Hi, we need a mapping drone for our survey crews: a battery-powered fixed wing that takes off and lands vertically. They map river corridors and farmland with no runway nearby, and a multicopter comes home long before the job is done. Plan on 60 aircraft a year. A crew is two people with an ordinary estate car. The aircraft must come apart by hand, without tools, and no piece may be longer than 1.3 m. Span is 2.5 m at most and take-off mass 12 kg at most, because our operating permission is written around those figures.

With its own stabilised zoom camera it should fly for 3.5 hours, cruising at about 75 km/h. The camera has to look straight down and out to both sides, and hold its view in a 30 degree bank. Some jobs use other sensors of up to 2 kg in the camera's place, within the same take-off mass. They hang from four M3 screws on a 60 mm square, so keep that pattern. A shorter flight is fine with those.

They land on stubble and gravel, and not always gently, so allow for 3 g on touchdown. Allow for 3 g in gusts and turns as well. Flying is in dry weather, but the aircraft will stand in the sun between flights, so heat mustn't bend or crack it. Please tell me plainly which failures in the air would lose the aircraft.

**Design reasoning**

**What 12 kg and 3.5 hours demand**

At 12 kg the aircraft weighs 118 N. Hovering takes about 2 kW, so 3.5 hours of it would need 7 kWh. Two six-cell packs of 26 Ah hold 2 × 22.2 V × 26 Ah = 1,154 Wh and already weigh 3.9 kg. The rotors can therefore only serve take-off and landing, and the wing must do the rest on about 270 W.

That budget is 945 Wh for 3.5 hours, which leaves 209 Wh, or six minutes of hover. The structural cases are a 3 g landing and a 3 g gust. In hover each of four rotors carries 29 N on average.

**Four lifting rotors and one pusher**

Tilting rotors would avoid carrying idle motors. However, they put a moving joint in the path of the hover thrust, and one propeller must then suit both 29 N standing still and a few newtons at 75 km/h. I choose four fixed rotors and a separate pusher.

A tractor propeller would turn in front of the camera and the pitot tube. A motor at the back asks for weight further forward, so the packs are centred at x = 272, measured forward from the middle of the lift rotors. The estimated balance with them is x = 25.

Two booms carry the rotors ahead of and behind the wing. They stand 414 mm from the centre line because the pusher's radius (203 mm) and a lift rotor's (191 mm) add up to 394 mm. The booms also carry an inverted-V tail. A flat tailplane with two fins would need three moving surfaces, and the V needs two. Its top is at z = 576, above the pusher's disc, which ends at 452.

**Lift drives near their rating**

A 15 inch propeller with an assumed thrust coefficient of 0.11 gives 0.11 × 1.225 × 129² × 0.382⁴, about 48 N at 7,750 rpm. Four give 1.6 times the weight. Full thrust takes about 1 N m against the motor's 1.1 peak. Hover takes 29/48 of that on average, 0.60 N m, against 0.65 rated. With the balance 25 mm forward, the front pair needs the full 0.65. There is no room for growth: at 14 kg, hover would need 0.72 N m. All this rests on an assumed coefficient, so a thrust stand must confirm it, or a larger motor follow.

**A wing that bends on carbon and is shaped by plastic**

Carbon sandwich skins would be lighter. They would also mean laying up and curing 14 shells for each of 60 aircraft. I form the skins from ASA sheet over one-sided moulds instead, 1 mm thick on the wing and 1.4 mm on the fuselage. Their mass breaks the 12 kg limit, so this choice can't stand. Forming asks for shapes that release, so the fuselage parts at its widest line and the wing on its chord plane.

ASA is too soft to carry the bending, so tubes do:
- **Main joiner, 25/22 mm carbon.** At 3 g the root moment is 177 N × 0.50 m = 88 N m. On 614 mm³ that is 143 MPa.
- **Spar, 18/16 mm carbon.** Where the joiner ends, 450 mm out, the spar takes 38 N m. On 215 mm³ that is 177 MPa.
- **Rear joiner, 12/10 mm.** It stops the wing from turning about the main one.

The joiner is 900 mm long so that it reaches past both booms. Eight ASA stringers and seven plywood ribs hold each wing's skins in shape. In the sun the skins grow about 2 mm more than the carbon, so the spar is bonded at the root rib only and slides in the others.

**Joints that a crew closes by hand**

Each wing slides onto the joiners, and a 3 mm wire pin through three knuckles locks it. Each arm enters the wing's saddle on a 30 mm square aluminium tube, engaged 68 mm and held by a draw latch. Full thrust bends the rear tubes most, with 48 N × 262 mm = 12.6 N m, only 12 MPa on 1,085 mm³. Its size comes from the 24 mm connector inside it. Play is 0.05 mm a side, and a coding pin admits each arm to its own socket only.

The tail joins on two threaded collars, each with a rubber ring under its lip against shaking loose.

Arms, saddles and end fittings are printed in PA12, because they combine curved outsides, sockets and cable ways at 120 or so a year. Carbon rods stiffen the rear arms, which also carry the tail.

**Legs for stubble**

With the balance at x = 25, the rear legs take 62 % of a 3 g landing, 110 N each. The weakest section is the 7075 bracket across its two leg bolts: 110 N × 126 mm = 13.9 N m on 23 × 4 mm, or 226 MPa. That is about half of yield. Legs are 4 mm 7075 plate, and an aluminium tie joins each pair so that the plywood frame doesn't carry the bending.

**Control surfaces and camera**

The ailerons and ruddervators are cedar, hinged on polyester film. At 75 km/h, with a hinge coefficient of 0.3, an aileron needs 0.3 × 266 Pa × 0.537 × 0.052² = 0.12 N m. The servo's rated 0.6 N m becomes 1.05 N m through a 15 mm arm and a 26.3 mm horn. A ruddervator needs 0.06 N m and gets 0.9.

The gimbal motors are rated at 0.1 N m. On the roll axis the tilt motor hangs 56 g at 36 mm, 0.02 N m. On the pan axis, in a 30 degree bank, the roll motor adds another 0.02 N m and the printed arms perhaps as much again. Tilt passes through the camera's middle.

**Power and wiring**

Motors, controllers, propellers, servos, gimbal motors, camera, radios, packs and carbon tubes are bought. Each motor has its own 30 A fuse and wire pair, so a short stops that motor alone. Keyed connectors part the harness wherever the airframe parts. At the wings and arms their sockets float in sponge sleeves and carry none of the thrust. The gimbal's wires pass a slip ring and the hollow motor shafts.

**Building and servicing it**

Plywood frames and trays are bonded into the lower shell first. Legs, electronics, pusher and gimbal follow while it is open, then the upper shell closes it. Each wing is built round its spar and loom. The saddle is screwed on in a jig that keeps the booms parallel, then bonded.

Packs and power board come out through the front hatch, the pusher from outside and the gimbal from below. With the packs out, the balance moves to about x = −90, only 43 mm ahead of the rear legs. Packs must be changed on level ground, and the tail comes off before the front arms. Fields slope, so the rear legs must slant aft from their brackets, which have a bulkhead close behind them, by a distance still to be worked out.

**Check against the brief**

The model that follows has none of the changes called for below or under servicing; skins, legs, blade parking and the open tests hold up its release.

- **Span, 2.5 m:** met at 2,490 mm when cool. In the sun the skins grow by 1.14 m × 0.00009 × 30 K, about 3 mm a side, which would take wings of the full 2,500 mm just over. Each wing therefore ends 5 mm short of that: 2 × (1,245 + 3) = 2,496 mm when hot. The carbon skins called for below hardly grow, but building the wings takes some of that margin too.
- **Longest piece, 1.3 m:** met, 1,153 mm for a wing with its plug.
- **Apart by hand:** met for wings, arms and tail.
- **Take-off mass, 12 kg:** missed. I estimate 12.6 kg with wiring, the price of formed skins. In hover the front motors then need about 0.68 N m, more than their rated 0.65. Carbon sandwich skins must save 0.6 kg and what the longer legs add, at the price of laying them up. For each 100 mm of height that is 4 × 127 × 29 × 4 mm of aluminium, about 0.17 kg before any thickening. A first set of skins must be weighed to show that they save enough. Carbon screens radio, so the pilot receiver's aerial must then lead outside.
- **2 kg sensor within 12 kg:** missed. Packs small enough for 12 kg leave the balance too far aft to fly. It needs packs of at least 16 Ah against the front stop, and then weighs about 12.6 kg. The lighter skins must cure this too, with the balance recalculated.
- **Sensor pattern:** met, four M3 on a 60 mm square.
- **3.5 hours:** to be tested. The energy suffices with no reserve beyond take-off and landing, and only if drag stays near (270 − 14) W × 0.6 / 20.8 m/s = 7.4 N, with 14 W for the electronics. At 12.6 kg that is a lift-to-drag ratio of 17, which is hopeful with four stopped rotors. Their blades must be parked in line with the flow, and how the motor controllers find and hold that angle has still to be worked out.
- **75 km/h:** to be tested. At 12.6 kg the wing's 0.55 m² needs a lift coefficient of about 0.84, and 0.97 in a 30 degree bank. How far above that it stalls has to be measured.
- **3 g landing:** to be tested. With the 2 kg sensor a rear leg takes 125 N and its bracket 257 MPa, which the metal holds. Legs 100 mm taller would make that 257 × 204 / 126 = 416 MPa, close to yield. If the rear pair takes it all, 185 N each, these become 381 and 617 MPa, the latter beyond yield, so taller legs and their brackets must be thicker. The plywood and its bonds need a drop test.
- **3 g in gusts:** to be tested. The main joiner and the spar hold, at 12.6 kg with 150 and 186 MPa against the 500 or so of carbon tube with lengthwise fibres. But the skins and bonded sleeves are unproven, and a whole wing must be loaded to 3 g.
- **Camera view:** met straight down and, in level flight, out to both sides, with pan 150 degrees each way, tilt from 30 up to 90 down, and roll 45 each way. Missed in part in a 30 degree bank: on the low side the wing hides whatever lies less than about 20 degrees below the horizon. Is that enough for your turns, since clearing the wing takes a far lower camera? Tilted down, the camera clears the ground by only about 39 mm, so stubble must be shorter than that. Cereal stubble is often taller, so the legs must grow and their brackets be recalculated.
- **Standing in the sun:** to be tested on a latched, loaded aircraft, since hot plastic creeps. ASA stringers and nose rods would outgrow carbon skins by 1 to 3 mm, so their material must change too.
- **60 a year:** the processes suit it, except that carbon skins mean laying up 14 × 60 = 840 shells a year; not costed.

A failed pusher or control surface still allows a landing on the rotors. Losing all power (either pack can cause it, as they are in series), the single flight controller or its only 5 V regulator, one rotor in hover, or a wing, arm or tail loses the aircraft, and there is no parachute. That can kill, and a crippled aircraft doesn't fall straight down. Crews must keep everybody, themselves included, at least as far from the landing spot as the hover's highest point is above it, and plan routes away from people. Does your permission allow flight without a parachute?

design.py (build123d, millimetres) builds the pieces and their assembly, and ends with product, the parts list, where each made piece names the folder of its shop programs. Its other words: bodies: what moves as one, the first standing still; joins: how the copies of a body hold; joints: a tree, each at 0 in the pose drawn; stops: copies that meet at the end of a range; loops: pins that close a linkage; order: each copy with the way it comes from, and how far; show: about six seconds of the product at work; yearly: how many are made in a year; spec: the ratings, loads, sizes and flows of such a product; drives: what moves each axis; tools: tool points with their payload; balances: it walks, flies, swims or balances; harnesses: wires and cables with their ends, holds and runs, cut to length. Part 1 of 4:

FILE: design.py
"""Twin-boom VTOL mapping aircraft: four lift rotors, a pusher, an inverted-V tail and a three-axis camera.
x runs forward from the middle of the lift rotors, y along the left wing, z up from the ground."""
import functools
import math
from types import SimpleNamespace as Sizes

from build123d import *


GLUE = 0.15  # bond line
PLAY = 0.15  # a side, where printed or laser-cut pieces slide together
LEAD_IN = 0.5
LEFT, RIGHT, UPPER, LOWER, FRONT, REAR = 1, -1, 1, -1, 1, -1
SIDES = (LEFT, RIGHT)
CLEAR = {2: 2.4, 2.2: 2.5, 2.5: 2.9, 3: 3.4, 4: 4.5}  # clearance holes
NUTS = {4: (7, 3.2, 5), 8: (13, 6.8, 9.2)}  # ISO 10511: across flats, hexagon, height
PILOT = 1.75  # for 2.2 mm thread-forming screws
FAR = 1500  # a cut that runs right through

# Lofted bodies. Rows: x, half width, keel, chine, crown, fullness above and below the chine, lean above and below it
FUSELAGE = (
    (-340, 26, 223, 247, 275, 2.6, 2.6, 2, 2),
    (-280, 55, 203, 259, 291, 2.5, 2.8, 6, 6),
    (-213, 77, 184, 276, 303, 2.4, 3.5, 12, 11),
    (-114, 94, 169, 299, 317, 2.2, 4.4, 20, 15),
    (-40, 97, 166, 315, 329, 2.1, 4.4, 24, 16),
    (20, 97, 166, 325, 338, 2.1, 4.4, 24, 16),
    (70, 97, 166, 328, 343, 2.1, 4.4, 24, 16),
    (165, 96, 166, 301, 347, 2.3, 4.4, 14, 15),
    (250, 94, 167, 281, 345, 2.3, 4.2, 13, 14),
    (350, 86, 172, 261, 331, 2.3, 3.4, 13, 13),
    (417, 71, 181, 248, 311, 2.3, 2.9, 11, 11),
    (477, 47, 196, 238, 279, 2.2, 2.4, 6, 6),
    (505, 29, 208, 235, 259, 2.0, 2.1, 3, 3),
    (520, 15, 219, 233, 247, 2.0, 2.0, 1, 1),
    (527, 5, 228, 233, 238, 2.0, 2.0, 0, 0),
)
BOOM = (
    (-535, 13, 262, 275, 288, 2.0, 2.0, 0, 0),
    (-495, 13, 262, 275, 288, 2.0, 2.0, 0, 0),
    (-470, 15, 261, 275, 289, 2.0, 2.1, 0, 0),
    (-438, 26, 259, 274, 292, 2.4, 2.8, 0, 0),
    (-393, 37, 258, 274, 296, 2.8, 3.4, 0, 0),
    (-350, 33, 258, 275, 298, 2.8, 3.4, 0, 0),
    (-290, 27, 258, 277, 299, 2.8, 3.4, 0, 0),
    (-200, 26, 258, 279, 303, 2.8, 3.4, 0, 0),
    (-130, 26, 258, 281, 310, 3.2, 3.4, 0, 0),
    (-70, 26, 258, 281, 312, 3.2, 3.4, 0, 0),
    (30, 26, 258, 281, 319, 3.2, 3.4, 0, 0),
    (95, 25, 258, 281, 323, 3.2, 3.4, 0, 0),
    (140, 25, 258, 280, 314, 3.2, 3.4, 0, 0),
    (190, 24, 258, 278, 302, 2.8, 3.4, 0, 0),
    (270, 25, 258, 275, 294, 2.8, 3.4, 0, 0),
    (345, 32, 258, 273, 295, 2.8, 3.4, 0, 0),
    (393, 36, 258, 272, 296, 2.8, 3.4, 0, 0),
    (425, 31, 258, 271, 294, 2.5, 3.0, 0, 0),
    (450, 20, 260, 270, 285, 2.2, 2.4, 0, 0),
    (462, 10, 264, 270, 277, 2.0, 2.0, 0, 0),
    (466, 3, 268, 270, 272, 2.0, 2.0, 0, 0),
)
POD = ((-905, 2, -2, 0, 2, 2, 2, 0, 0), (-885, 7, -7, 0, 7, 2, 2, 0, 0), (-840, 11, -11, 0, 11, 2, 2, 0, 0),
       (-780, 13, -13, 0, 13, 2, 2, 0, 0), (-712, 13, -13, 0, 13, 2, 2, 0, 0))
STATIONS = {FUSELAGE: 56, BOOM: 72, POD: 12}

SHELL, HATCH_WALL, RIM_WALL = 1.4, 0.9, 1.2
TAIL_END_X, NOSE_END_X, NOSE_TIP_X, NOSE_Z, BUSH_X = -322, 518, 527, 233, 506
# Edge: x, half width. Bow: how far the middle of the front edge runs ahead of its corners
FRONT_HATCH = Sizes(edge=((152, 81), (270, 82), (350, 75), (417, 61)), bow=20, corners=(18, 8), lap=3, ledge=5)
REAR_HATCH = Sizes(edge=((-222, 52), (-150, 66), (-50, 73), (76, 73)), bow=0, corners=(16, 14), lap=6, ledge=6)
HATCH_GAP, HATCH_FLOOR, BOW_FLAT = 0.6, 255, 16
HATCH_LATCHES = ((173, 43), (173, -43), (-201, 0))
CATCH = Sizes(back=-13, front=13, width=15, depth=8, screws=(10, 5), bolt=3, reach=21, throw=7, knob=2.8, slot=4.2, crown=0.45)
HATCH_RIB = Sizes(back=-165, front=62, y=52, depth=10, thick=1.5)  # keeps the long rear hatch on its seal
TONGUE = Sizes(back=412, step=429, tip=434.5, width=24, thick=1.6)
HINGE = Sizes(x=76, y=39, z=346, width=16, knuckle=8, barrel=5, leaf=15, pin=2, swing=187)  # the open hatch lies over on the deck
DISC = Sizes(x=-258, d=46, high=11, pad=40, lift=1.2, elbow=-27, lead=6)
BUTTON = Sizes(x=121, d=7)
VENT = Sizes(x=359, z=253, d=4)
OUTLET = Sizes(x=-258, length=36, width=7, pitch=13, count=3)  # air from the gimbal's opening leaves past the pusher's controller
WHIP = Sizes(x=-118, d=6.5, length=58, rake=45)
PITOT = Sizes(out=68, d=5, base=8, base_out=22, inside=34, barb=3)

# Legs
LEG_XS, LEG_KNEE, LEG_SPLAY = (283, -133), (63, 177), 38
LEG = Sizes(top=34, foot=24, thick=4, start=3, bolt_at=17, toe=6)
BRACKET = Sizes(width=32, inner=50, outer=62, blade=28, thick=4, pitch=20, thread=13, corner=8)
LEG_TIE = Sizes(thick=4, width=39, waist=30)  # joins a pair of brackets; in a crash these, which unbolt, bend first

PLY = 3
FRAME_Y, FRAME_LAP_Z, FLOOR_Z, DECK_Z, SHELF_Z = 64, 235, 199, 222, 242
BRACKET_Z = FLOOR_Z - LEG_TIE.thick
FRAME_TOP = ((345, 255), (160, 290), (88, 330), (42, 329), (-28, 320), (-110, 290), (-168, 266))
FRAME_WINDOWS = ((-118, -55, 252, 280), (-28, 12, 240, 288), (20, 68, 240, 288), (95, 150, 215, 280), (168, 222, 215, 270), (234, 290, 215, 256))
BULKHEADS = {"Front": Sizes(x=304, top=FLOOR_Z, window=(60, 180, 192)), "Spar": Sizes(x=80, top=292, window=(116, 229, 283)),
             "Bay": Sizes(x=-43, top=FLOOR_Z, window=(70, 177, 190)), "Rear": Sizes(x=-156, top=SHELF_Z, window=(90, 206, 236))}
BATTERY_TRAY = Sizes(back=83, front=362, tabs=(122, 200, LEG_XS[0]))
GIMBAL_DECK = Sizes(back=-28, front=80, tabs=(-8, 48))
RADIO_SHELF = Sizes(back=-153, front=-43, tabs=(LEG_XS[1], -64), lead_hole=(-84, 52))
ESC_SHELF = Sizes(back=-268, width=44, bar=16, thick=1.5, post=(-109, 46))
TAB, HEAD_ROOM = 20, 8
FIREWALL, NUT_TRAP = 5, 3

# Wing
HALF_SPAN, ROOT_Y, WING_Z = 1245, 100, 303  # leaves room under 2.5 m for skins that grow in the sun
ROOT_TRAIL_X, TRAIL_SWEEP = -116, 1.5
SKIN = 1
SKIN_SEAM = GLUE / 2  # each side of the chord plane
BEDDING = 0.45  # room for filler on the free side of a formed skin
CRADLE = Sizes(gap=0.18, xs=(-80, -40))  # where the saddle bears on the flat of the lower skin
CHORDS = ((ROOT_Y, 283), (400, 260), (600, 239), (800, 214), (1000, 180), (1090, 156), (1160, 124), (1200, 96), (1227, 65), (HALF_SPAN - SKIN, 22))
# Faces of an aerofoil: height of nose and shoulder in chords, and the slope of the straight run to the trailing edge
WING_FOIL = {UPPER: (0.048, 0.122, 11), LOWER: (0.032, 0.046, 3)}  # 14 % thick
TAIL_FOIL = {UPPER: (0.030, 0.060, 6), LOWER: (0.030, 0.060, 6)}
STRAIGHT_RUN = 0.33
ROOT_PLATE_Y, ROOT_FLANGE, ROOT_PLUG = 91, 3, 8
ROOT_KEEL = Sizes(length=110, high=26, z=-4)  # deepens the root plate under its two large holes
MAIN = Sizes(x=62, z=311, d=25, bore=22, length=900, sleeve=27)
DRAG = Sizes(x=-20, z=309, d=12, bore=10, length=500, sleeve=14)
JOINER_PLAY, SLEEVE_SPARE = 0.2, 6
# Spar and sleeves are bonded in the root rib only, and slide in the other ribs as the skins grow with heat (2 mm over 30 K)
SPAR = Sizes(x=10, z=309, d=18, bore=16, end=905)
LOOM = Sizes(x=33, z=309, hole=15)  # the cable way behind the main joiner
LOOM_PLUG = Sizes(x=LOOM.x, z=MAIN.z)
RIB_YS = {"Inner": 248, "Inner boom": 388, "Outer boom": 437, "Middle": 540, "Servo": 660, "Outer": 896, "Tip": 1070}
# Stringers of the skins' own plastic do the work of the sandwich's core. Rows: skin, x, inner end, last rib
STRINGER = Sizes(thick=1.5, depth={UPPER: 7, LOWER: 5}, root=ROOT_Y + ROOT_FLANGE + ROOT_PLUG + GLUE)
STRINGERS = {"First upper": (UPPER, 82, STRINGER.root, "Servo"), "Second upper": (UPPER, 40, STRINGER.root, "Outer"),
             "Third upper": (UPPER, -2, STRINGER.root, "Outer"), "Fourth upper": (UPPER, -44, STRINGER.root, "Outer"),
             "First lower": (LOWER, 82, STRINGER.root, "Servo"), "Second lower": (LOWER, 44, RIB_YS["Outer boom"] + PLY + GLUE, "Outer"),
             "Third lower": (LOWER, -2, STRINGER.root, "Servo"), "Fourth lower": (LOWER, -44, STRINGER.root, "Servo")}
NOSE_ROD = 4  # bedded in adhesive behind the leading edge, it laps both skins
LOCK = Sizes(z=336, barrel=8, pin=3, back=5, knuckle=12, handle_x=56, handle=13, bend=4.5, clip=11, post=6, barb=0.8, jaw=3.4, mouth=8, flare=2.2)
AILERON = Sizes(inner=551, outer=1088, inner_chord=64, outer_chord=40, servo_y=730, bevel=30, travel=20)
HINGE_GAP, END_GAP, TAPE_WIDTH, TAPE = 0.75, 1.5, 16, 0.125  # hinges of polyester film, stiff in their plane

# Servos and linkages
SERVO = Sizes(back=-8, front=22, near=4, far=36, thick=10, arm=15, ahead=40,  # 10 mm wing servo, about its shaft
              lug=6, lug_at=12, lug_wide=7, lug_thick=2, eyelet=5, eyelet_length=5)  # its two flat lugs with their eyelets
SERVO_BAY = Sizes(back=-17, front=31, near=-11, far=44, border=3, inset=3.5, roof=1.7)
COVER, ROD, ROD_LENGTH, ROD_OFFSET, ROD_END, ROD_BEND, HORN = 1, 2, 42, 4.2, 4, 3, 2  # rods of hard-drawn wire
WING_SERVO_DROP, WING_SERVO_TILT, TAIL_SERVO_DROP, TAIL_SERVO_TILT = 11.3, 2.5, 7.8, 1

# Booms
BOOM_Y, TUBE_Z, ROTOR_X, MOTOR_Z = 414, 275, 393, 289
ARM_WALL, CONE_X, CONE_END_X = 1.6, -452, -530  # the rear arm's cone is a piece of its own
FEATHER = 1  # the saddle's edges on the wing
SEAMS = {FRONT: Sizes(x=141, z=314.5, slope=13), REAR: Sizes(x=-131, z=310.5, slope=5)}
SPIGOT = Sizes(side=30, wall=1, z=276, engaged=70, bonded=50, carrier=12, play=0.05)
CODING_PIN = Sizes(d=3, length=20, sunk=8, y=19, z={FRONT: 284, REAR: 274})  # outboard of the spigot: an arm enters its own socket only
# Carbon rods carry the tail's bending from the spigot past the motor to the tail tube. Eyes: from x, to x
LONGERON = Sizes(d=4, length=300, y=18.5, zs=(265, 284), eyes=((-131, -183), (-236, -244), (-294, -302), (-352, -360), (-408, -436)))
SADDLE_SCREW = Sizes(xs=(-22, LOOM.x), y=9, lug=4.2, width=12, block=8)  # two locate each saddle and bolt it to the outer boom rib
SADDLE_COVER = Sizes(back=-50, front=60, width=32, thick=1.5, ledge=3, screw_xs=(-36, 47), screw_y=12)  # opens the way to the sockets' cups
LATCH = Sizes(width=18, length=46, high=7, plate=1.5, keeper=24, hook=15, screws=(11, 19), access=4.6, keeper_screw=(7, 5.5), rivet=21.3)
COOLER = Sizes(near=-24, far=106, width=32, thick=1.5, z=258, window=26, end=10)  # from the motor toward the wing
LIFT_ESC = Sizes(near=40, far=92, width=22, high=9)
SEAT_D, SEAT_FLOOR, LEAD_RADIUS, LEAD_HOLE = 62, 3.5, 21, 11
BACKING = Sizes(side=25, thick=1.5)  # spreads the motor screws' clamp over the nylon
PLUG = Sizes(d=24, length=14, nose=20, reach=8, key=2)  # keyed hybrid connector of size M23
PLUG_SLEEVE = Sizes(d=26, length=10)  # each socket floats in sponge, and takes none of the joint's load
TAIL_PLUG = Sizes(d=10.9, length=8, nose=7, reach=4, key=1)

# Drives. Outrunners stand on their base at z = 0
LIFT = Sizes(d=58, base=4, bell=21, top=26, stack=(7, 18), stator=50, teeth=18, magnets=24, shaft=5, bearing=13, wide=4, bolts=25, nose=0)
PUSH = Sizes(d=46, base=7, bell=41, top=47, stack=(12, 37), stator=38, teeth=12, magnets=14, shaft=5, bearing=13, wide=4, bolts=25, nose=14)
PROP_PILOT, PROP_BOLTS, PROP_PLATE, PUSH_STUD = 4, 12, 2, 8
PUSH_Z, CROSS, CROSS_BOLT = 249, 3, 19.5
# Blades. Rows: radius, chord, pitch angle, thickness, middle of the chord ahead of the radius
LIFT_PROP = Sizes(hub=22, high=8, rows=((6, 16, 0, 6, 0), (22, 17, 12, 5, 0), (40, 30, 24, 4, -3), (60, 44, 26, 3.6, -6), (90, 42, 20, 3, -5),
                                        (122, 35, 15, 2.4, -3), (155, 26, 12, 1.8, -2), (178, 18, 10, 1.3, -2), (191, 9, 9, 0.9, -3)))
PUSH_PROP = Sizes(hub=24, high=12, rows=((6, 16, 20, 8, 0), (24, 18, 38, 7, 0), (48, 28, 36, 5, -1), (78, 34, 27, 4, -2), (110, 32, 20, 3.2, -2),
                                         (145, 26, 16, 2.5, -1), (175, 18, 13, 1.8, -1), (194, 11, 12, 1.3, -2), (203, 5, 11, 0.9, -3)))
ROTORS = ((FRONT, LEFT, -17), (FRONT, RIGHT, 40), (REAR, LEFT, 30), (REAR, RIGHT, 26))  # end, side, angle of the blades
PUSH_ANGLE = -3

# Tail
TAIL_TRAIL_X, TAIL_CHORD, TAIL_TOP_HALF, TAIL_Z = -901, 168, 104, 576
TAIL_SLOPE = math.degrees(math.atan2(TAIL_Z - TUBE_Z, BOOM_Y - TAIL_TOP_HALF))
SLOPE_LENGTH = math.hypot(TAIL_Z - TUBE_Z, BOOM_Y - TAIL_TOP_HALF)
# Pod, panel and top are bonded
PANEL = Sizes(middle=224, half=190, plug=9, spar_x=-769, spar=10, spar_bore=8, spar_past=10, spar_room=2, servo=70, wall=1.1)
RUDDER = Sizes(chord=45, bevel=24, travel=25)
RUDDER_X = TAIL_TRAIL_X + RUDDER.chord
TAIL_PINS, TAIL_PIN, TAIL_PIN_DEPTH, KNOB_Y = (-785, -840), 6, 28, -14
TUBE = Sizes(d=22, bore=20, front=-420, back=-675)
COUPLING = Sizes(front=-650, face=-695, thread=28, pitch=1, threaded=12, relief=3, nose=24, taper=21, pilot=16, play=0.06, pilot_length=12, way=11,
                 flange=26, flange_thick=3, neck=22, shank=18, shank_length=28, ring=20, cord=1.5, groove=(3.5, 5.5))
COLLAR = Sizes(d=33, length=19, lip=3, flutes=16, flute=5, fluted=14, flute_depth=0.7)

# Gimbal, about the crossing of its axes
GIMBAL = (24, 0, 97)
BELLY_HOLE, MOUNT_D, MOUNT_SQUARE, DAMPER_RADIUS = 102, 96, 60, 34
TOP_PLATE, HUNG_PLATE = 3, 2
TEE_NUT = Sizes(barrel=4, length=2.9, flange=10, thick=1)  # in the deck, so that the payload comes off from below
DAMPER = Sizes(d=10, high=12, thread=3.5)
DROP_PIN = Sizes(y=43, length=20, hole=4.6, lug=10)  # hangs free in the lower plate, and catches it if the dampers tear
AXIS_MOTOR = Sizes(d=35, high=18, stator=8, bore=13, bolts=26, count=3, thread=5)
PAN_Z = DECK_Z - TOP_PLATE - DAMPER.high - HUNG_PLATE - GIMBAL[2]
ROLL_X, YOKE_Y = -77, 45
YOKE = Sizes(thick=10, high=18, bend=30, boss=36, floor=3, way=(6.5, 10))
PAN_ARM = Sizes(width=20, thick=9, hub=5, shoulder=-20, knee=30, pad=13)
CAP = Sizes(thick=1.5, screws=14.5)
CAMERA_OUTLINE = ((-46, 8), (-41, 20), (-28, 31), (0, 37), (28, 35), (46, 30), (52, 26))  # x, radius
CAMERA = Sizes(wall=1.6, window=44, glass=2, glass_x=48, bezel=45, screws=((-30, 19), (26, -26)))
ZOOM = Sizes(back=-32, waist=-16, bell=14, front=46, body=26, lens=38)
IDLER = Sizes(bore=4, d=9, seat=9.03, wide=4, inner=5.6, outer=5.9)  # bearing 684
SLIP_RING = Sizes(d=12.4, length=14, flange=18)

# Equipment
BATTERY = Sizes(back=176, length=192, width=57, high=88, pad=5, divider=3, straps=(215, 330), strap=20, web=1.2, socket=16)
PACK_STOP = Sizes(width=80, high=16, wall=3, foot=14, sole=1.5, pad=3, peg=6, pegs=(9, 24))
# With the packs out and its two screws undone, the power board slides from its rail and lifts through the front hatch
POWER_BOARD = Sizes(x=128, length=84, width=120, holes=(37, 55), screws=2, lead_x=7, leads=(20, 34), lift=20)
BOARD_RAIL = Sizes(width=100, lip=2.5, jaw=2)
CARRIER = Sizes(x=24, length=88, width=92, holes=(39, 41), screws=4)
PCB, WASHER = 1.6, 0.5
CUBE = Sizes(side=38, high=22, screws=15)
PUSH_ESC = Sizes(x=-232, length=62, width=32, high=15, screws=40)
RADIO = Sizes(x=-98, y=24, length=50, width=34, high=13)
RTK = Sizes(x=-98, y=-10, length=44, width=28, high=11)
RECEIVER = Sizes(x=-90, y=-36, length=32, width=18, high=8)
AIRSPEED = Sizes(x=400, length=20, width=18, high=9)


# ---------------------------------------------------------------- features

def tan(degrees):
    return math.tan(math.radians(degrees))


def polar(radius, degrees):
    return radius * math.cos(math.radians(degrees)), radius * math.sin(math.radians(degrees))


def circle_of(diameter, count, first=0):
    return [polar(diameter / 2, first + 360 * k / count) for k in range(count)]


def corners(x, y):
    return [(x, y), (x, -y), (-x, y), (-x, -y)]


def cuboid(xs=(-FAR, FAR), ys=(-FAR, FAR), zs=(-FAR, FAR)):
    """A box between limits; a single number is a width about the middle."""
    spans = [sorted(s) if isinstance(s, tuple) else (-s / 2, s / 2) for s in (xs, ys, zs)]
    return Solid.make_box(*(b - a for a, b in spans), Plane(tuple(a for a, _ in spans)))


def cylinder(d, start, end):
    way = Vector(end) - Vector(start)
    return Solid.make_cylinder(d / 2, way.length, Plane(start, z_dir=way))


def block(*spans, **named):
    add(cuboid(*spans, **named))


def pocket(*spans, **named):
    add(cuboid(*spans, **named), mode=Mode.SUBTRACT)


def trim(*spans, **named):
    add(cuboid(*spans, **named), mode=Mode.INTERSECT)


def boss(d, start, end):
    add(cylinder(d, start, end))


def bore(d, start, end, lead_in=0):
    add(cylinder(d, start, end), mode=Mode.SUBTRACT)
    if lead_in:
        add(Solid.make_cone(d / 2 + lead_in, d / 2, lead_in, Plane(start, z_dir=Vector(end) - Vector(start))), mode=Mode.SUBTRACT)


def disc(d, low, high, at=(0, 0)):
    boss(d, (*at, low), (*at, high))


def holes(d, low, high, places=((0, 0),)):
    add([cylinder(d, (*at, low), (*at, high)) for at in places], mode=Mode.SUBTRACT)


def window(u0, u1, v0, v1, radius=0, mode=Mode.SUBTRACT):
    """A rectangle between limits, in a sketch."""
    with Locations(((u0 + u1) / 2, (v0 + v1) / 2)):
        if radius:
            RectangleRounded(abs(u1 - u0), abs(v1 - v0), radius, mode=mode)
        else:
            Rectangle(abs(u1 - u0), abs(v1 - v0), mode=mode)


def rounds(d, places):
    """Round holes, in a sketch."""
    with Locations(*places):
        Circle(d / 2, mode=Mode.SUBTRACT)


def turned(outline):
    """A body of revolution about z from (diameter, z) corners."""
    revolve(Face(Wire.make_polygon([(d / 2, 0, z) for d, z in outline])), Axis.Z)


def handed(left_piece, side):
    return left_piece if side == LEFT else mirror(left_piece, Plane.XZ)


# ---------------------------------------------------------------- lofted forms

@functools.cache
def faired(rows):
    """A smooth curve through the rows that never overshoots them, as a function of 0 to 1 along its length."""
    steps = [math.hypot(b[0] - a[0], max(abs(v - u) for u, v in zip(a[1:5], b[1:5]))) for a, b in zip(rows, rows[1:])]
    rates = [[(v - u) / h for u, v in zip(a, b)] for a, b, h in zip(rows, rows[1:], steps)]
    slopes = [rates[0], *([2 * p * q / (p + q) if p * q > 0 else 0 for p, q in zip(a, b)] for a, b in zip(rates, rates[1:])), rates[-1]]

    @functools.cache
    def row(share):
        s, k = share * sum(steps), 0
        while k < len(steps) - 1 and s > steps[k]:
            s, k = s - steps[k], k + 1
        t, h = s / steps[k], steps[k]
        return [(1 + 2 * t) * (1 - t) ** 2 * a + t * (1 - t) ** 2 * h * p + t * t * (3 - 2 * t) * b + t * t * (t - 1) * h * q
                for a, b, p, q in zip(rows[k], rows[k + 1], slopes[k], slopes[k + 1])]
    return row


def root_of(rising, low, high):
    for _ in range(42):
        middle = (low + high) / 2
        low, high = (middle, high) if rising(middle) < 0 else (low, middle)
    return low


def share_at(rows, station):
    return root_of(lambda share: faired(rows)(share)[0] - station, -0.05, 1)


def skin_point(rows, face, share, turn):
    """A point of a body's upper or lower skin; turn runs from 0 at the left chine to pi at the right one."""
    x, half, keel, chine, crown, full_up, full_down, lean_up, lean_down = faired(rows)(share)
    high, full, lean = (crown - chine, full_up, lean_up) if face == UPPER else (keel - chine, full_down, lean_down)
    c, s = math.cos(turn), math.sin(turn)
    r = (abs(c) ** full + abs(s) ** full) ** (-1 / full)
    return x, (half - lean * r * s) * r * c, chine + high * r * s


def skin_normal(rows, face, share, turn, step=1e-3):
    ax, ay, az = (b - a for a, b in zip(skin_point(rows, face, share - step, turn), skin_point(rows, face, share + step, turn)))
    _, by, bz = (b - a for a, b in zip(skin_point(rows, face, share, turn - step), skin_point(rows, face, share, turn + step)))
    normal = (ay * bz - az * by, -ax * bz, ax * by)
    return [-face * v / math.hypot(*normal) for v in normal]


def inset_point(rows, face, share, turn, inset):
    (x, y, z), (_, ny, nz) = skin_point(rows, face, share, turn), skin_normal(rows, face, share, turn)
    depth = inset / (ny * ny + nz * nz)
    return x, y - ny * depth, z - nz * depth


def skin_arc(rows, face, share, inset=0, short=0, count=16):
    """Half a section, inset from the skin; its ends stop short of the chine's level by that much."""
    chine = faired(rows)(share)[3]
    first = root_of(lambda turn: face * (inset_point(rows, face, share, turn, inset)[2] - chine) - short, -0.4, 1.2)
    step = (math.pi - 2 * first) / count
    at = lambda k: Vector(inset_point(rows, face, share, first + k * step, inset))
    ways = [(at(k + 0.2) - at(k - 0.2)) / 0.4 for k in (0, count)]
    return Edge.make_spline([at(k) for k in range(count + 1)], ways, parameters=list(range(count + 1)), scale=False)


def shares(rows, start, end):
    first = 0 if start is None else share_at(rows, start)
    last = 1 if end is None else share_at(rows, end)
    count = max(round(STATIONS[rows] * (last - first)), 5)
    return [first + (last - first) * k / count for k in range(count + 1)]


def closed(a, b):
    """Two arcs, joined by lines where their ends don't meet."""
    return Wire([a, b]) if (a @ 0 - b @ 0).length < 1e-4 else Wire([a, Edge.make_line(a @ 1, b @ 1), b, Edge.make_line(b @ 0, a @ 0)])


@functools.cache
def body(rows, inset=0, start=None, end=None, short=0):
    """A whole body, or with an inset the room inside it, from start to end along x."""
    return Solid.make_loft([closed(*(skin_arc(rows, face, s, inset, short) for face in (UPPER, LOWER))) for s in shares(rows, start, end)])


@functools.cache
def hull(face, inset=0, start=None, end=None, short=0):
    """The solid half of the fuselage above or below its chine."""
    arcs = [skin_arc(FUSELAGE, face, s, inset, short) for s in shares(FUSELAGE, start, end)]
    return Solid.make_loft([Wire([arc, Edge.make_line(arc @ 1, arc @ 0)]) for arc in arcs])


def hull_layer(face, inset, thick, start, end):
    """A layer of even thickness in or under the fuselage's skin."""
    return Solid.make_loft([closed(*(skin_arc(FUSELAGE, face, s, depth, GLUE / 2) for depth in (inset, inset + thick)))
                            for s in shares(FUSELAGE, start, end)])


def hull_spot(face, x, y, inset=0):
    share = share_at(FUSELAGE, x)
    return FUSELAGE, face, share, root_of(lambda turn: y - inset_point(FUSELAGE, face, share, turn, inset)[1], 0, math.pi)


def hull_z(face, x, y, inset=0):
    return inset_point(*hull_spot(face, x, y, inset), inset)[2]


def on_hull(face, x, y):
    """The place of a fitting on the skin: z outward, x forward."""
    normal = Vector(*skin_normal(*hull_spot(face, x, y)))
    return Plane((x, y, hull_z(face, x, y)), x_dir=(1, 0, -normal.X / normal.Z), z_dir=normal).location


def foil_edges(foil, face, trail_x, chord, y, inset, sweep=0):
    """The upper or lower line of an aerofoil at station y, inset from the outer skin, nose first."""
    nose, shoulder, slope = foil[face]
    core, grow = chord - SKIN, SKIN - inset
    lead_x, tail_x = trail_x + chord - inset * math.hypot(1, sweep), trail_x + SKIN
    on_run = lambda x: Vector(x, y, face * ((x - tail_x) * tan(slope) + grow))
    poles = [Vector(lead_x, y, 0), Vector(lead_x, y, face * (nose * core + 0.8 * grow)),
             Vector(lead_x - 0.12 * core - 0.6 * grow, y, face * (shoulder * core + grow)),
             on_run(tail_x + 0.58 * core), on_run(tail_x + STRAIGHT_RUN * core)]
    end = on_run(trail_x + inset if grow >= 0 else tail_x + (SKIN - grow) / tan(min(f[2] for f in foil.values())))
    return [Edge.make_bezier(*poles), Edge.make_line(poles[-1], end)]


def foil_wire(foil, trail_x, chord, y, inset=0):
    upper, lower = (foil_edges(foil, face, trail_x, chord, y, inset) for face in (UPPER, LOWER))
    return Wire([*upper, Edge.make_line(upper[1] @ 1, lower[1] @ 1), *lower])


def skin_wire(foil, face, trail_x, chord, y, sweep=0):
    """The section of one formed skin."""
    outer, inner = (foil_edges(foil, face, trail_x, chord, y, inset, sweep) for inset in (0, SKIN))
    tail = [outer[0] @ 1, Vector(trail_x + SKIN, y, face * SKIN), Vector(trail_x + 0.1, y, 0), inner[1] @ 1]
    return Wire([outer[0], *(Edge.make_line(a, b) for a, b in zip(tail, tail[1:])), *inner, Edge.make_line(inner[0] @ 0, outer[0] @ 0)])


def run_height(foil, face, ahead):
    """How far the straight run of the skin stands off the chord line, that far ahead of the trailing edge."""
    return SKIN + (ahead - SKIN) * tan(foil[face][2])


def trail_at(y):
    return ROOT_TRAIL_X - (y - ROOT_Y) * tan(TRAIL_SWEEP)


def chord_at(y):
    return faired(CHORDS)(share_at(CHORDS, y))[1]


def wing_stations(start, count=30):
    """Trailing edge, chord, y and sweep of the leading edge, closer together toward the tip."""
    plan, first = faired(CHORDS), share_at(CHORDS, start)
    for k in range(count + 1):
        share = 1 - (1 - first) * (0.25 * (1 - k / count) + 0.75 * (1 - k / count) ** 2)
        (y, chord), a, b = plan(share), plan(share - 0.005), plan(share + 0.005)
        yield trail_at(y), chord, y, (a[1] - b[1]) / (b[0] - a[0])


def wing_wire(y, inset=0):
    return foil_wire(WING_FOIL, trail_at(y), chord_at(y), y, inset)


def wing_z(face, x, y, inset=0):
    """The height of the wing's upper or lower line over the chord plane."""
    nose, run = foil_edges(WING_FOIL, face, trail_at(y), chord_at(y), y, inset)
    line = nose if x > (run @ 0).X else run
    return (line @ root_of(lambda share: x - (line @ share).X, 0, 1)).Z


def wing_form(start, end, inset=0):
    """A length of the solid left wing, about its chord plane."""
    return Solid.make_loft([wing_wire(start + (end - start) * k / 2, inset) for k in range(3)])


def tail_form(start, end, inset=0):
    return Solid.extrude(Face(foil_wire(TAIL_FOIL, TAIL_TRAIL_X, TAIL_CHORD, start, inset)), (0, end - start, 0))


# ---------------------------------------------------------------- places

def point(place, *at):
    return tuple((place * Pos(*at)).position)


def way(place, *along):
    return tuple((place * Pos(*along)).position - place.position)


def facing(at, z_dir, x_dir=None):
    return Plane(at, x_dir=x_dir, z_dir=z_dir).location


FLIP = Rot(180, 0, 0)
WING = Pos(0, 0, WING_Z)


def aileron_hinge(y, side=LEFT):
    chord = AILERON.inner_chord + (AILERON.outer_chord - AILERON.inner_chord) * (y - AILERON.inner) / (AILERON.outer - AILERON.inner)
    return Vector(trail_at(y) + chord, side * y, run_height(WING_FOIL, UPPER, chord))


def aileron_plane(side):
    """The aileron's top face, from the inner end of its trailing edge: x forward, y along that edge."""
    heel = lambda y: Vector(trail_at(y), side * y, run_height(WING_FOIL, UPPER, 0))
    along = (heel(AILERON.outer) - heel(AILERON.inner)) * side
    normal = (aileron_hinge(AILERON.inner, side) - heel(AILERON.inner)).cross(along)
    return Plane(heel(AILERON.inner), x_dir=along.cross(normal), z_dir=normal)


def aileron_frame(side):
    """On the hinge line at the horn: x forward, y along the hinge."""
    along = (aileron_hinge(AILERON.outer, side) - aileron_hinge(AILERON.inner, side)) * side
    forward = along.cross(Vector(0, 0, 1))
    return facing(aileron_hinge(AILERON.servo_y, side), forward.cross(along), forward)


def panel_frame(side):
    """The middle of a sloping tail panel: z out of its outer face."""
    return Pos(0, side * BOOM_Y, TUBE_Z) * Rot(-side * TAIL_SLOPE, 0, 0) * Pos(0, -side * PANEL.middle, 0)


def rudder_frame(side):
    return Pos(RUDDER_X, side * PANEL.servo, run_height(TAIL_FOIL, UPPER, RUDDER.chord))


WING_SERVO = Pos(SERVO.ahead, 0, -WING_SERVO_DROP) * Rot(0, WING_SERVO_TILT, 0)
TAIL_SERVO = Pos(SERVO.ahead, 0, -TAIL_SERVO_DROP) * Rot(0, TAIL_SERVO_TILT, 0)
SERVO_SEAT = -SERVO.thick / 2
COVER_SCREWS = [(x, y) for x in (SERVO_BAY.back + SERVO_BAY.inset, SERVO_BAY.front - SERVO_BAY.inset)
                for y in (SERVO_BAY.near + SERVO_BAY.inset, SERVO_BAY.far - SERVO_BAY.inset)]
SERVO_SCREWS = [(x, SERVO.lug_at) for x in (SERVO.back - SERVO.lug / 2, SERVO.front + SERVO.lug / 2)]


def seam_frame(end):
    """On top of the boom where an arm meets the saddle: x down along the arm."""
    return Pos(SEAMS[end].x, 0, SEAMS[end].z) * Rot(0, 0, 90 - 90 * end) * Rot(0, SEAMS[end].slope, 0)


def motor_frame(end):
    """On a lift rotor's axis: x toward the wing."""
    return Pos(end * ROTOR_X, 0, 0) * Rot(0, 0, 90 + 90 * end)


def spigot_tip(end):
    return SEAMS[end].x - end * SPIGOT.engaged


def saddle_screw_place(x):
    """On the lower skin over the boom's middle: z into the wing."""
    height = lambda at: WING_Z + wing_z(LOWER, at, BOOM_Y + SADDLE_SCREW.y)
    slope = (height(x + 1) - height(x - 1)) / 2
    return facing((x, 0, height(x)), (-slope, 0, 1), (1, 0, slope))


SADDLE_SEATS = [saddle_screw_place(x) for x in SADDLE_SCREW.xs]
SADDLE_COVER_SCREWS = [(x, side * SADDLE_COVER.screw_y) for x in SADDLE_COVER.screw_xs for side in SIDES]
LONGERON_PLACES = [(side * LONGERON.y, z) for side in SIDES for z in LONGERON.zs]
LATCH_SCREWS = [(x, 0) for x in LATCH.screws]
KEEPER_SCREWS = [(-LATCH.keeper_screw[0], side * LATCH.keeper_screw[1]) for side in SIDES]
COOLER_SCREWS = [(COOLER.near + COOLER.end / 2, 0), (COOLER.far - COOLER.end / 2, 0)]
LEG_FRAME = Pos(0, *LEG_KNEE) * Rot(LEG_SPLAY - 90, 0, 0)  # y down the leg, z out of its outer face
LEG_LENGTH = (LEG_KNEE[1] - polar(LEG.thick, LEG_SPLAY)[1]) / math.cos(math.radians(LEG_SPLAY))
LEG_BOLTS = [(side * (BRACKET.pitch / 2 - 2), LEG.bolt_at) for side in SIDES]
BRACKET_BOLTS = [(side * BRACKET.pitch / 2, (BRACKET.inner + BRACKET.outer) / 2) for side in SIDES]
AXIS_BOLTS = circle_of(AXIS_MOTOR.bolts, AXIS_MOTOR.count, 60)
CAP_SCREWS = [(0, side * CAP.screws) for side in SIDES]
# The gimbal's motors: z from the stator's back to the rotor's face, x toward the socket
PAN_MOTOR = facing((0, 0, PAN_Z), (0, 0, -1), (*polar(1, 45), 0))
ROLL_MOTOR = facing((ROLL_X, 0, 0), (1, 0, 0), (0, 0, 1))
TILT_MOTOR = facing((0, AXIS_MOTOR.high - YOKE_Y, 0), (0, -1, 0), (-1, 0, 0))
CAPS = [facing((ROLL_X - PAN_ARM.pad, 0, 0), (-1, 0, 0), (0, 0, 1)),
        *(facing((0, side * (YOKE_Y + YOKE.thick), 0), (0, side, 0), (1, 0, 0)) for side in SIDES)]


# ---------------------------------------------------------------- fuselage

def hatch_front(hatch):
    return hatch.edge[-1][0] + hatch.bow


def hatch_outline(hatch, grow):
    """A hatch seen from above, grown all round."""
    (back, _), *_, (front, _) = hatch.edge
    edge = [(x + grow * ((x == front) * (0.5 if hatch.bow else 1) - (x == back)), half + grow) for x, half in hatch.edge]
    with BuildSketch() as plan:
        with BuildLine():
            left, right = Spline(*edge), Spline(*[(x, -y) for x, y in edge])
            Line(left @ 0, right @ 0)
            if hatch.bow:
                flat = Line(*((hatch_front(hatch) + grow, side * BOW_FLAT) for side in SIDES))
                TangentArc(flat @ 0, left @ 1, tangent=(0, 1))
                TangentArc(flat @ 1, right @ 1, tangent=(0, -1))
            else:
                Line(left @ 1, right @ 1)
        make_face()
        for (x, _), radius in zip((edge[0], edge[-1]), hatch.corners):
            fillet(plan.vertices().filter_by_position(Axis.X, x - 0.1, x + 0.1), radius + grow)
    return plan.face()


def hatch_prism(hatch, grow):
    return Solid.extrude(Pos(0, 0, HATCH_FLOOR) * hatch_outline(hatch, grow), (0, 0, 120))


def hatch_layer(hatch, inset, thick, outer, inner=None):
    with BuildPart() as layer:
        add(hull_layer(UPPER, inset, thick, hatch.edge[0][0] - 15, hatch_front(hatch) + 15))
        add(hatch_prism(hatch, outer), mode=Mode.INTERSECT)
        if inner is not None:
            add(hatch_prism(hatch, inner), mode=Mode.SUBTRACT)
    return layer.part


def latches_of(hatch):
    return [(x, y) for x, y in HATCH_LATCHES if hatch.edge[0][0] < x < hatch.edge[-1][0]]


def latch_holes(hatch):
    return [(CLEAR[2.2], on_hull(UPPER, *latch) * Pos(*at, 0)) for latch in latches_of(hatch) for at in corners(*CATCH.screws)]


def skin_holes(drilled):
    add([cylinder(d, point(place, 0, 0, 5), point(place, 0, 0, -6)) for d, place in drilled], mode=Mode.SUBTRACT)


def latch_slots(hatch):
    """The slots in which the latches' knobs slide."""
    with BuildSketch() as plan:
        with Locations(*[(x + CATCH.throw / 2, y) for x, y in latches_of(hatch)]):
            SlotCenterToCenter(CATCH.throw, CATCH.slot)
    return plan.sketch


DISC_PLACE = on_hull(UPPER, DISC.x, 0)
BUTTON_PLACE = on_hull(UPPER, BUTTON.x, 0)
WHIP_PLACE = on_hull(LOWER, WHIP.x, 0)
ROOT_HOLES = [(MAIN, MAIN.sleeve), (DRAG, DRAG.sleeve), (LOOM_PLUG, PLUG_SLEEVE.d)]
# Drilled holes: diameter, and the place on the skin with z outward
UPPER_HOLES = [(BUTTON.d + 0.2, BUTTON_PLACE), (DISC.lead + 0.5, DISC_PLACE * Pos(DISC.elbow, 0, 0))]
LOWER_HOLES = [(WHIP.d + 0.2, WHIP_PLACE),
               *((d + 0.5, facing((tube.x, side * 95, tube.z), (0, side, 0))) for side in SIDES for tube, d in ROOT_HOLES),
               *((VENT.d, facing((VENT.x, side * 84, VENT.z), (0, side, 0))) for side in SIDES)]


def belly_openings():
    with BuildSketch() as plan:
        with Locations(GIMBAL[:2]):
            Circle(BELLY_HOLE / 2)
        with Locations((OUTLET.x, 0)), GridLocations(0, OUTLET.pitch, 1, OUTLET.count):
            SlotOverall(OUTLET.length, OUTLET.width)
        for x in LEG_XS:
            for side in SIDES:
                window(x - BRACKET.width / 2 - 1.5, x + BRACKET.width / 2 + 1.5, side * (BRACKET.inner - 1.5), side * (FRAME_Y + 3), 3.2, Mode.ADD)
    return plan.sketch


def make_upper_shell():
    with BuildPart() as shell:
        add(hull_layer(UPPER, 0, SHELL, TAIL_END_X, NOSE_END_X))
        add([hatch_prism(hatch, 0) for hatch in (FRONT_HATCH, REAR_HATCH)], mode=Mode.SUBTRACT)
        skin_holes(UPPER_HOLES)
    return shell.part


def make_lower_shell():
    with BuildPart() as shell:
        add(hull_layer(LOWER, 0, SHELL, TAIL_END_X, NOSE_END_X))
        extrude(belly_openings(), FLOOR_Z + 10, mode=Mode.SUBTRACT)
        skin_holes(LOWER_HOLES)
    return shell.part


def make_hatch(hatch):
    with BuildPart() as lid:
        add(hatch_layer(hatch, 0, HATCH_WALL, -HATCH_GAP))
        extrude(latch_slots(hatch), FAR, mode=Mode.SUBTRACT)
        skin_holes(latch_holes(hatch))
    return lid.part


def make_hatch_rim(hatch):
    return hatch_layer(hatch, SHELL + GLUE, RIM_WALL, hatch.lap, -hatch.ledge)


def make_hatch_seal(hatch):  # 1 mm foam tape against drips and rattle, drawn as the shut hatch squeezes it, by 35 %
    return hatch_layer(hatch, HATCH_WALL, SHELL + GLUE - HATCH_WALL, -1, 0.5 - hatch.ledge)


def make_hatch_tongue():  # hooks under the front of the rim
    under_rim = SHELL + GLUE + RIM_WALL + 0.1
    span = (TONGUE.back - 10, TONGUE.tip + 10)
    with BuildPart() as tongue:
        add(hull_layer(UPPER, HATCH_WALL + GLUE, under_rim + TONGUE.thick - HATCH_WALL - GLUE, *span))
        trim((TONGUE.back, TONGUE.tip), TONGUE.width)
        add(hull_layer(UPPER, 0, under_rim, *span) & cuboid((TONGUE.step, FAR)), mode=Mode.SUBTRACT)
    return tongue.part


BOLT_Z = -(SHELL + GLUE + RIM_WALL + 0.2 + CATCH.bolt / 2)


def make_hatch_latch():
    with BuildPart() as case:
        block((CATCH.back, CATCH.front), CATCH.width, (-CATCH.depth, -HATCH_WALL - CATCH.crown))
        holes(PILOT, -CATCH.depth, 0, corners(*CATCH.screws))
        bore(CATCH.bolt + 0.1, (CATCH.back, 0, BOLT_Z), (CATCH.throw + CATCH.bolt, 0, BOLT_Z))
        pocket((-CATCH.knob / 2, CATCH.throw + CATCH.knob / 2), CATCH.knob + 0.1, (BOLT_Z, 0))
    return case.part


def make_hatch_bolt():
    with BuildPart() as bolt:
        boss(CATCH.bolt, (-CATCH.reach, 0, BOLT_Z), (CATCH.bolt - 0.5, 0, BOLT_Z))
        chamfer(bolt.edges().sort_by(Axis.X)[0], 1)
        turned([(0, BOLT_Z), (CATCH.knob, BOLT_Z), (CATCH.knob, 6), (CATCH.knob - 1, 6.5), (0, 6.5)])
    return bolt.part


def blade(edge, drop, thick):
    """A flat stiffener of even depth along a curved edge."""
    with BuildPart() as strip:
        with BuildSketch():
            with BuildLine():
                bonded, free = Spline(*edge), Spline(*[(u, v - drop) for u, v in edge])
                Line(bonded @ 0, free @ 0)
                Line(bonded @ 1, free @ 1)
            make_face()
        extrude(amount=thick, dir=(0, 0, 1))
    return strip.part


def make_hatch_rib():
    rib = HATCH_RIB
    stations = [rib.back + (rib.front - rib.back) * k / 16 for k in range(17)]
    return blade([(x, hull_z(UPPER, x, rib.y + rib.thick, HATCH_WALL + GLUE / 2)) for x in stations], rib.depth, rib.thick)


def deck_under_hinge():
    return Pos(-HINGE.x, -HINGE.y, -HINGE.z) * hull(UPPER, -GLUE, HINGE.x - 30, HINGE.x + 30)


def make_hinge_foot(side):
    with BuildPart() as foot:
        with BuildSketch(Plane.XY.offset(-1.5)):
            window(0.5, HINGE.leaf, -HINGE.width / 2, HINGE.width / 2, mode=Mode.ADD)
        extrude(amount=-10)
        fillet(foot.edges().filter_by(Axis.Z).group_by(Axis.X)[-1], 4)
        boss(HINGE.barrel, (0, -HINGE.width / 2, 0), (0, HINGE.width / 2, 0))
        pocket(HINGE.barrel + 1, HINGE.knuckle + 2 * PLAY)
        bore(HINGE.pin + 0.1, (0, -HINGE.width, 0), (0, HINGE.width, 0))
        add(deck_under_hinge(), mode=Mode.SUBTRACT)
    return handed(foot.part, side)


def make_hinge_leaf(side):
    with BuildPart() as leaf:
        block((-HINGE.leaf, -HINGE.barrel / 2 - 1), HINGE.width, (-10, -2))
        fillet(leaf.edges().filter_by(Axis.Z).group_by(Axis.X)[0], 4)
        block((-2 * HINGE.barrel, 0), HINGE.knuckle, (-2.3, 0))
        boss(HINGE.barrel, (0, -HINGE.knuckle / 2, 0), (0, HINGE.knuckle / 2, 0))
        bore(HINGE.pin + 0.2, (0, -HINGE.width, 0), (0, HINGE.width, 0))
        add(deck_under_hinge(), mode=Mode.SUBTRACT)
    return handed(leaf.part, side)


def make_nose_bush():
    with BuildPart() as bush:
        add(body(FUSELAGE, 0, NOSE_END_X + GLUE, None, 0.3))
        add(body(FUSELAGE, SHELL + 2 * GLUE, BUSH_X, NOSE_END_X + 1, 0.5))
        bore(PITOT.base + 0.2, (BUSH_X, 0, NOSE_Z), (NOSE_TIP_X + 1, 0, NOSE_Z))
    return bush.part


def lock_knuckle(number, toward):
    """One of the three knuckles that the lock pin passes, on the piece that lies toward that side of the root."""
    back = LOCK.back + number * (LOCK.knuckle + 1)
    boss(LOCK.barrel, (back, ROOT_Y, LOCK.z - WING_Z), (back + LOCK.knuckle, ROOT_Y, LOCK.z - WING_Z))
    block((back, back + LOCK.knuckle), (ROOT_Y, ROOT_Y + toward * ROOT_FLANGE), (LOCK.z - WING_Z - 12, LOCK.z - WING_Z))
    bore(CLEAR[LOCK.pin], (back + LOCK.knuckle, ROOT_Y, LOCK.z - WING_Z), (back, ROOT_Y, LOCK.z - WING_Z), LEAD_IN)


@functools.cache
def left_root_plate():
    z, x = LOCK.z - WING_Z, LOCK.handle_x
    with BuildPart() as plate:
        extrude(Face(wing_wire(ROOT_Y)), ROOT_Y - ROOT_PLATE_Y, dir=(0, -1, 0))
        with BuildSketch(Plane.XZ.offset(-ROOT_Y)), Locations(((MAIN.x + LOOM_PLUG.x) / 2, ROOT_KEEL.z)):
            Ellipse(ROOT_KEEL.length / 2, ROOT_KEEL.high / 2)
        extrude(amount=ROOT_Y - ROOT_PLATE_Y)
        lock_knuckle(0, -1)
        lock_knuckle(2, -1)
        # clip for the pin's handle, with a flared mouth
        low, high, mouth = z - LOCK.pin / 2 - PLAY, z + LOCK.pin / 2 - LOCK.barb, x + LOCK.mouth
        block((x - LOCK.clip - LOCK.post, mouth), (ROOT_PLATE_Y, ROOT_PLATE_Y + 3), (z - 9, high + LOCK.jaw))
        with BuildSketch(Plane.XZ.offset(-ROOT_PLATE_Y)):
            Polygon((x - LOCK.clip, low), (x + 2, low), (mouth, low - LOCK.flare), (mouth, high + LOCK.flare), (x + 2, high), (x - LOCK.clip, high), align=None)
        extrude(amount=-3, mode=Mode.SUBTRACT)
        bore(LOCK.pin + 0.2, (x, ROOT_PLATE_Y, z), (x, ROOT_PLATE_Y + 3, z))
        add(WING.inverse() * body(FUSELAGE, -GLUE, ROOT_TRAIL_X - 20, 190, 0.1), mode=Mode.SUBTRACT)
        for tube, d in ROOT_HOLES:
            bore(d + 2 * GLUE, (tube.x, ROOT_Y, tube.z - WING_Z), (tube.x, ROOT_PLATE_Y - 1, tube.z - WING_Z))
    return plate.part


def make_root_plate(side):
    return handed(left_root_plate(), side)


def make_lock_pin():
    with BuildPart() as pin:
        with BuildLine() as path:
            FilletPolyline((LOCK.back - 2 - LOCK.handle_x, 0), (0, 0), (0, -LOCK.handle), radius=LOCK.bend)
        with BuildSketch(Plane.YZ.offset(LOCK.back - 2 - LOCK.handle_x)):
            Circle(LOCK.pin / 2)
        sweep(path=path.line)
    return pin.part


def frame_arc(face, x, thick, short):
    """The inside of a shell where a frame of that thickness stands, laid flat as (y, z)."""
    arcs = [skin_arc(FUSELAGE, face, share_at(FUSELAGE, at), SHELL + GLUE, short) for at in (x, x + thick)]
    arc = min(arcs, key=lambda a: (a @ 0).Y + face * (a @ 0.5).Z)
    return Plane.YZ.offset((arc @ 0).X).to_local_coords(arc)


def make_bulkhead(name):
    frame = BULKHEADS[name]
    arc = frame_arc(LOWER, frame.x, PLY, 4)
    width, low, high = frame.window
    with BuildPart() as bulkhead:
        with BuildSketch():
            make_face([arc, Edge.make_line(arc @ 1, arc @ 0)])
            window(-FAR, FAR, BULKHEADS["Spar"].top, FAR)
            window(-FRAME_Y, FRAME_Y, frame.top, FAR)
            window(-width / 2, width / 2, low, high, 5)
            for side in SIDES:
                window(side * (FRAME_Y - 0.1), side * (FRAME_Y + PLY + 0.1), FRAME_LAP_Z if frame.top > FRAME_LAP_Z else FLOOR_Z, FAR)
        extrude(amount=PLY)
    return bulkhead.part

def make_side_frame():
    front, back = FRAME_TOP[0][0], FRAME_TOP[-1][0]
    stations = [back + (front - back) * k / 24 for k in range(25)]
    keel = [(x, hull_z(LOWER, x, FRAME_Y + PLY, SHELL + GLUE)) for x in stations]
    with BuildPart() as frame:
        with BuildSketch():
            with BuildLine():
                Spline(*keel)
                Polyline(keel[-1], *FRAME_TOP, keel[0])
            make_face()
            for limits in FRAME_WINDOWS:
                window(*limits, 8)
            window(LOOM.x - 11, LOOM.x + 10, FRAME_WINDOWS[2][3] - 20, LOOM_PLUG.z + 8, 6)
            for tube in (MAIN, DRAG):
                rounds(tube.sleeve + 0.2, [(tube.x, tube.z)])
            for cross in BULKHEADS.values():
                window(cross.x - 0.1, cross.x + PLY + 0.1, 0, FRAME_LAP_Z if cross.top > FRAME_LAP_Z else FLOOR_Z)
            for tray, z in ((BATTERY_TRAY, FLOOR_Z), (RADIO_SHELF, FLOOR_Z), (GIMBAL_DECK, DECK_Z)):
                for x in tray.tabs:
                    window(x - TAB / 2 - 0.1, x + TAB / 2 + 0.1, z - PLAY, z + PLY + 0.05)
            for x in LEG_XS:
                window(x - BRACKET.width / 2 - 1, x + BRACKET.width / 2 + 1, 0, LEG_KNEE[1] + 8)
                window(x - TAB / 2 - 0.1, x + TAB / 2 + 0.1, BRACKET_Z - 2 * PLAY, FLOOR_Z)
        extrude(amount=PLY)
    return frame.part


def tray_outline(tray):
    window(tray.back + 0.1, tray.front - 0.1, -FRAME_Y, FRAME_Y, mode=Mode.ADD)
    for x in tray.tabs:
        window(x - TAB / 2, x + TAB / 2, -FRAME_Y - PLY, FRAME_Y + PLY, mode=Mode.ADD)


def bracket_bolts(leg_x):
    return [(leg_x + x, side * y) for side in SIDES for x, y in BRACKET_BOLTS]


def board_screws(board):
    return corners(*board.holes)[:board.screws]


def board_holes(board):
    return [(board.x + x, y) for x, y in board_screws(board)]


TRAY_POSTS = [(ESC_SHELF.post[0], side * ESC_SHELF.post[1]) for side in SIDES]
ESC_SCREWS = circle_of(PUSH_ESC.screws, 2)
# On the tray at each end of the packs, x away from them
PACK_STOPS = [Pos(BATTERY.back + BATTERY.length + PACK_STOP.pad, 0, FLOOR_Z + PLY), Pos(BATTERY.back - PACK_STOP.pad, 0, FLOOR_Z + PLY) * Rot(0, 0, 180)]
STOP_PEGS = corners(*PACK_STOP.pegs)[:2]
STRAP_Y = BATTERY.width + BATTERY.divider / 2
MOUNT_BOLTS = [(GIMBAL[0] + x, y) for x, y in corners(MOUNT_SQUARE / 2, MOUNT_SQUARE / 2)]


def make_battery_tray():
    with BuildPart() as tray:
        with BuildSketch():
            tray_outline(BATTERY_TRAY)
            window(BATTERY_TRAY.front - 10, AIRSPEED.x + 14, -PACK_STOP.width / 2, PACK_STOP.width / 2, 5, Mode.ADD)  # tongue for front stop and airspeed sensor
            rounds(PACK_STOP.peg + 0.2, [point(stop, *at, 0)[:2] for stop in PACK_STOPS for at in STOP_PEGS])
            for x in BATTERY.straps:
                for side in SIDES:
                    window(x - BATTERY.strap / 2 - 1, x + BATTERY.strap / 2 + 1, side * (STRAP_Y - 1.5), side * (STRAP_Y + 2), 1)
            rounds(HEAD_ROOM, bracket_bolts(LEG_XS[0]))
            rounds(CLEAR[3], board_holes(POWER_BOARD))
            rounds(44, [(POWER_BOARD.x, 0)])
        extrude(amount=PLY)
    return tray.part


def make_gimbal_deck():
    with BuildPart() as deck:
        with BuildSketch():
            tray_outline(GIMBAL_DECK)
            rounds(CLEAR[3], board_holes(CARRIER))
            rounds(TEE_NUT.barrel + 0.2, MOUNT_BOLTS)
            rounds(44, [GIMBAL[:2]])
            rounds(HEAD_ROOM, [(GIMBAL[0] + x, y) for x, y in circle_of(2 * DAMPER_RADIUS, 4)])
        extrude(amount=PLY)
    return deck.part


def make_radio_shelf():
    with BuildPart() as shelf:
        with BuildSketch():
            tray_outline(RADIO_SHELF)
            rounds(HEAD_ROOM, bracket_bolts(LEG_XS[1]))
            rounds(CLEAR[3], TRAY_POSTS)
            rounds(10, [RADIO_SHELF.lead_hole])  # way for the aerial's lead
        extrude(amount=PLY)
    return shelf.part


def make_controller_shelf():  # carries the pusher's controller and spreads its heat
    s = ESC_SHELF
    x, half = s.post[0], s.post[1] + 6
    with BuildPart() as shelf:
        with BuildSketch() as plan:
            window(s.back, x, -s.width / 2, s.width / 2, mode=Mode.ADD)
            window(x - s.bar / 2, x + s.bar / 2, -half, half, mode=Mode.ADD)
            fillet(plan.vertices(), 4)
            rounds(CLEAR[3], TRAY_POSTS + [(PUSH_ESC.x + u, v) for u, v in ESC_SCREWS])
        extrude(amount=s.thick)
    return shelf.part


def make_firewall():
    with BuildPart() as firewall:
        add(body(FUSELAGE, SHELL + GLUE, TAIL_END_X, TAIL_END_X + FIREWALL + NUT_TRAP, 0.5))
        with BuildSketch(Plane.YZ.offset(TAIL_END_X)):
            with Locations((0, PUSH_Z)):
                Circle(PUSH.bolts / 2 + 4.5)
                with Locations(*corners(CROSS_BOLT, CROSS_BOLT)):
                    Circle(CLEAR[4] / 2)
            window(-8, 8, PUSH_Z - 24, PUSH_Z, 4, Mode.ADD)  # way for the motor's leads
        extrude(amount=FIREWALL + NUT_TRAP + 1, both=True, mode=Mode.SUBTRACT)
        with BuildSketch(Plane.YZ.offset(TAIL_END_X + FIREWALL)):  # captive nuts let the motor come off from outside
            with Locations((0, PUSH_Z)), Locations(*corners(CROSS_BOLT, CROSS_BOLT)):
                RegularPolygon(NUTS[4][0] / 2 + PLAY, 6, major_radius=False, rotation=90)
        extrude(amount=NUT_TRAP + 1, mode=Mode.SUBTRACT)
    return firewall.part


def bracket_outline():
    """The bracket seen along x, as (y, z)."""
    on_leg = lambda down, out: point(LEG_FRAME, 0, down, out)[1:]
    meet = lambda y, out: on_leg((y - on_leg(0, out)[0]) / math.sin(math.radians(LEG_SPLAY)), out)
    neck = meet(BRACKET.outer, BRACKET.thick)
    with BuildSketch() as outline:
        Polygon((BRACKET.outer, BRACKET_Z), (BRACKET.inner, BRACKET_Z), meet(BRACKET.inner, 0), on_leg(BRACKET.blade, 0),
                on_leg(BRACKET.blade, BRACKET.thick), neck, align=None)
        fillet(outline.vertices().sort_by_distance((*neck, 0))[0], BRACKET.corner)
    return outline.face()


def make_leg_bracket():
    with BuildPart() as bracket:
        extrude(Plane.YZ * bracket_outline(), BRACKET.width / 2, both=True)
        holes(4, BRACKET_Z - BRACKET.thread, BRACKET_Z, BRACKET_BOLTS)
        for x, down in LEG_BOLTS:
            bore(CLEAR[4], point(LEG_FRAME, x, down, -1), point(LEG_FRAME, x, down, BRACKET.thick + 1))
    return bracket.part


def make_leg_tie():
    with BuildPart() as tie:
        with BuildSketch():
            RectangleRounded(LEG_TIE.width, 2 * FRAME_Y, 1)
            for side in SIDES:
                window(side * LEG_TIE.waist / 2, side * 2 * LEG_TIE.width, 4 - BRACKET.inner, BRACKET.inner - 4, 20)
            Rectangle(TAB, 2 * (FRAME_Y + PLY))
            rounds(CLEAR[4], bracket_bolts(0))
        extrude(amount=LEG_TIE.thick)
    return tie.part


def make_leg():
    with BuildPart() as leg:
        with BuildSketch() as blade:
            Polygon((-LEG.top / 2, LEG.start), (LEG.top / 2, LEG.start), (LEG.foot / 2, LEG_LENGTH), (-LEG.foot / 2, LEG_LENGTH), align=None)
            fillet(blade.vertices().group_by(Axis.Y)[-1], LEG.toe)
            fillet(blade.vertices().group_by(Axis.Y)[0], 2)
            rounds(CLEAR[4], LEG_BOLTS)
        extrude(amount=LEG.thick)
    return leg.part


def make_antenna_pad():
    with BuildPart() as pad:
        disc(DISC.pad, -8, DISC.lift)
        add(DISC_PLACE.inverse() * hull(UPPER, -GLUE, DISC.x - 35, DISC.x + 35), mode=Mode.SUBTRACT)
    return pad.part


# ---------------------------------------------------------------- wing

def aileron_cutout():
    """What the skins give up to the aileron, seen from above."""
    inner, outer = (aileron_hinge(y) + Vector(HINGE_GAP, 0, 0) for y in (AILERON.inner, AILERON.outer))
    aft = Vector(*polar(100, 180 + TRAIL_SWEEP))
    return Face(Wire.make_polygon([(p.X, p.Y) for p in (inner, outer, outer + aft, inner + aft)]))


def servo_window(seat):
    """The opening for a servo's cover, seen square to the chord plane."""
    bay, gap = SERVO_BAY, 0.4
    x, y, _ = point(seat, (bay.back + bay.front) / 2, (bay.near + bay.far) / 2, SERVO_SEAT)
    forward = way(seat, 1, 0, 0)
    with BuildSketch() as plan:
        with Locations((x, y)):
            RectangleRounded(bay.front - bay.back + 2 * gap, bay.far - bay.near + 2 * gap, 3 + gap, math.degrees(math.atan2(forward[1], forward[0])))
    return plan.face()


def saddle_window():
    with BuildSketch() as plan:
        window(LOOM.x - 16, LOOM.x + 16, BOOM_Y - 20, BOOM_Y + 1, 8, Mode.ADD)
    return plan.face()


def wing_openings(face):
    screws = [Pos(x, BOOM_Y + SADDLE_SCREW.y) * Face(Wire.make_circle(2)) for x in SADDLE_SCREW.xs]
    return [aileron_cutout()] + ([servo_window(aileron_frame(LEFT) * WING_SERVO), saddle_window(), *screws] if face == LOWER else [])


def tip_wire(face, beyond, inset):
    """A section of the wall that closes a skin at the wing tip."""
    y, chord = CHORDS[-1]
    nose, run = foil_edges(WING_FOIL, face, trail_at(y), chord, y + beyond, inset)
    heel = Vector((run @ 1).X, y + beyond, 0)
    return Wire([nose, run, Edge.make_line(run @ 1, heel), Edge.make_line(heel, nose @ 0)])


@functools.cache
def left_wing_skin(face):
    stations = list(wing_stations(ROOT_Y + ROOT_FLANGE + GLUE))
    with BuildPart() as skin:
        add(Solid.make_loft([skin_wire(WING_FOIL, face, *station) for station in stations]))
        add(Solid.make_loft([tip_wire(face, 0, 0), tip_wire(face, SKIN, 0.95 * SKIN)], True))
        trim(zs=(face * SKIN_SEAM, face * FAR))
        for opening in wing_openings(face):
            extrude(opening, 40, both=True, mode=Mode.SUBTRACT)
    return skin.part


def make_wing_skin(side, face):
    return handed(left_wing_skin(face), side)
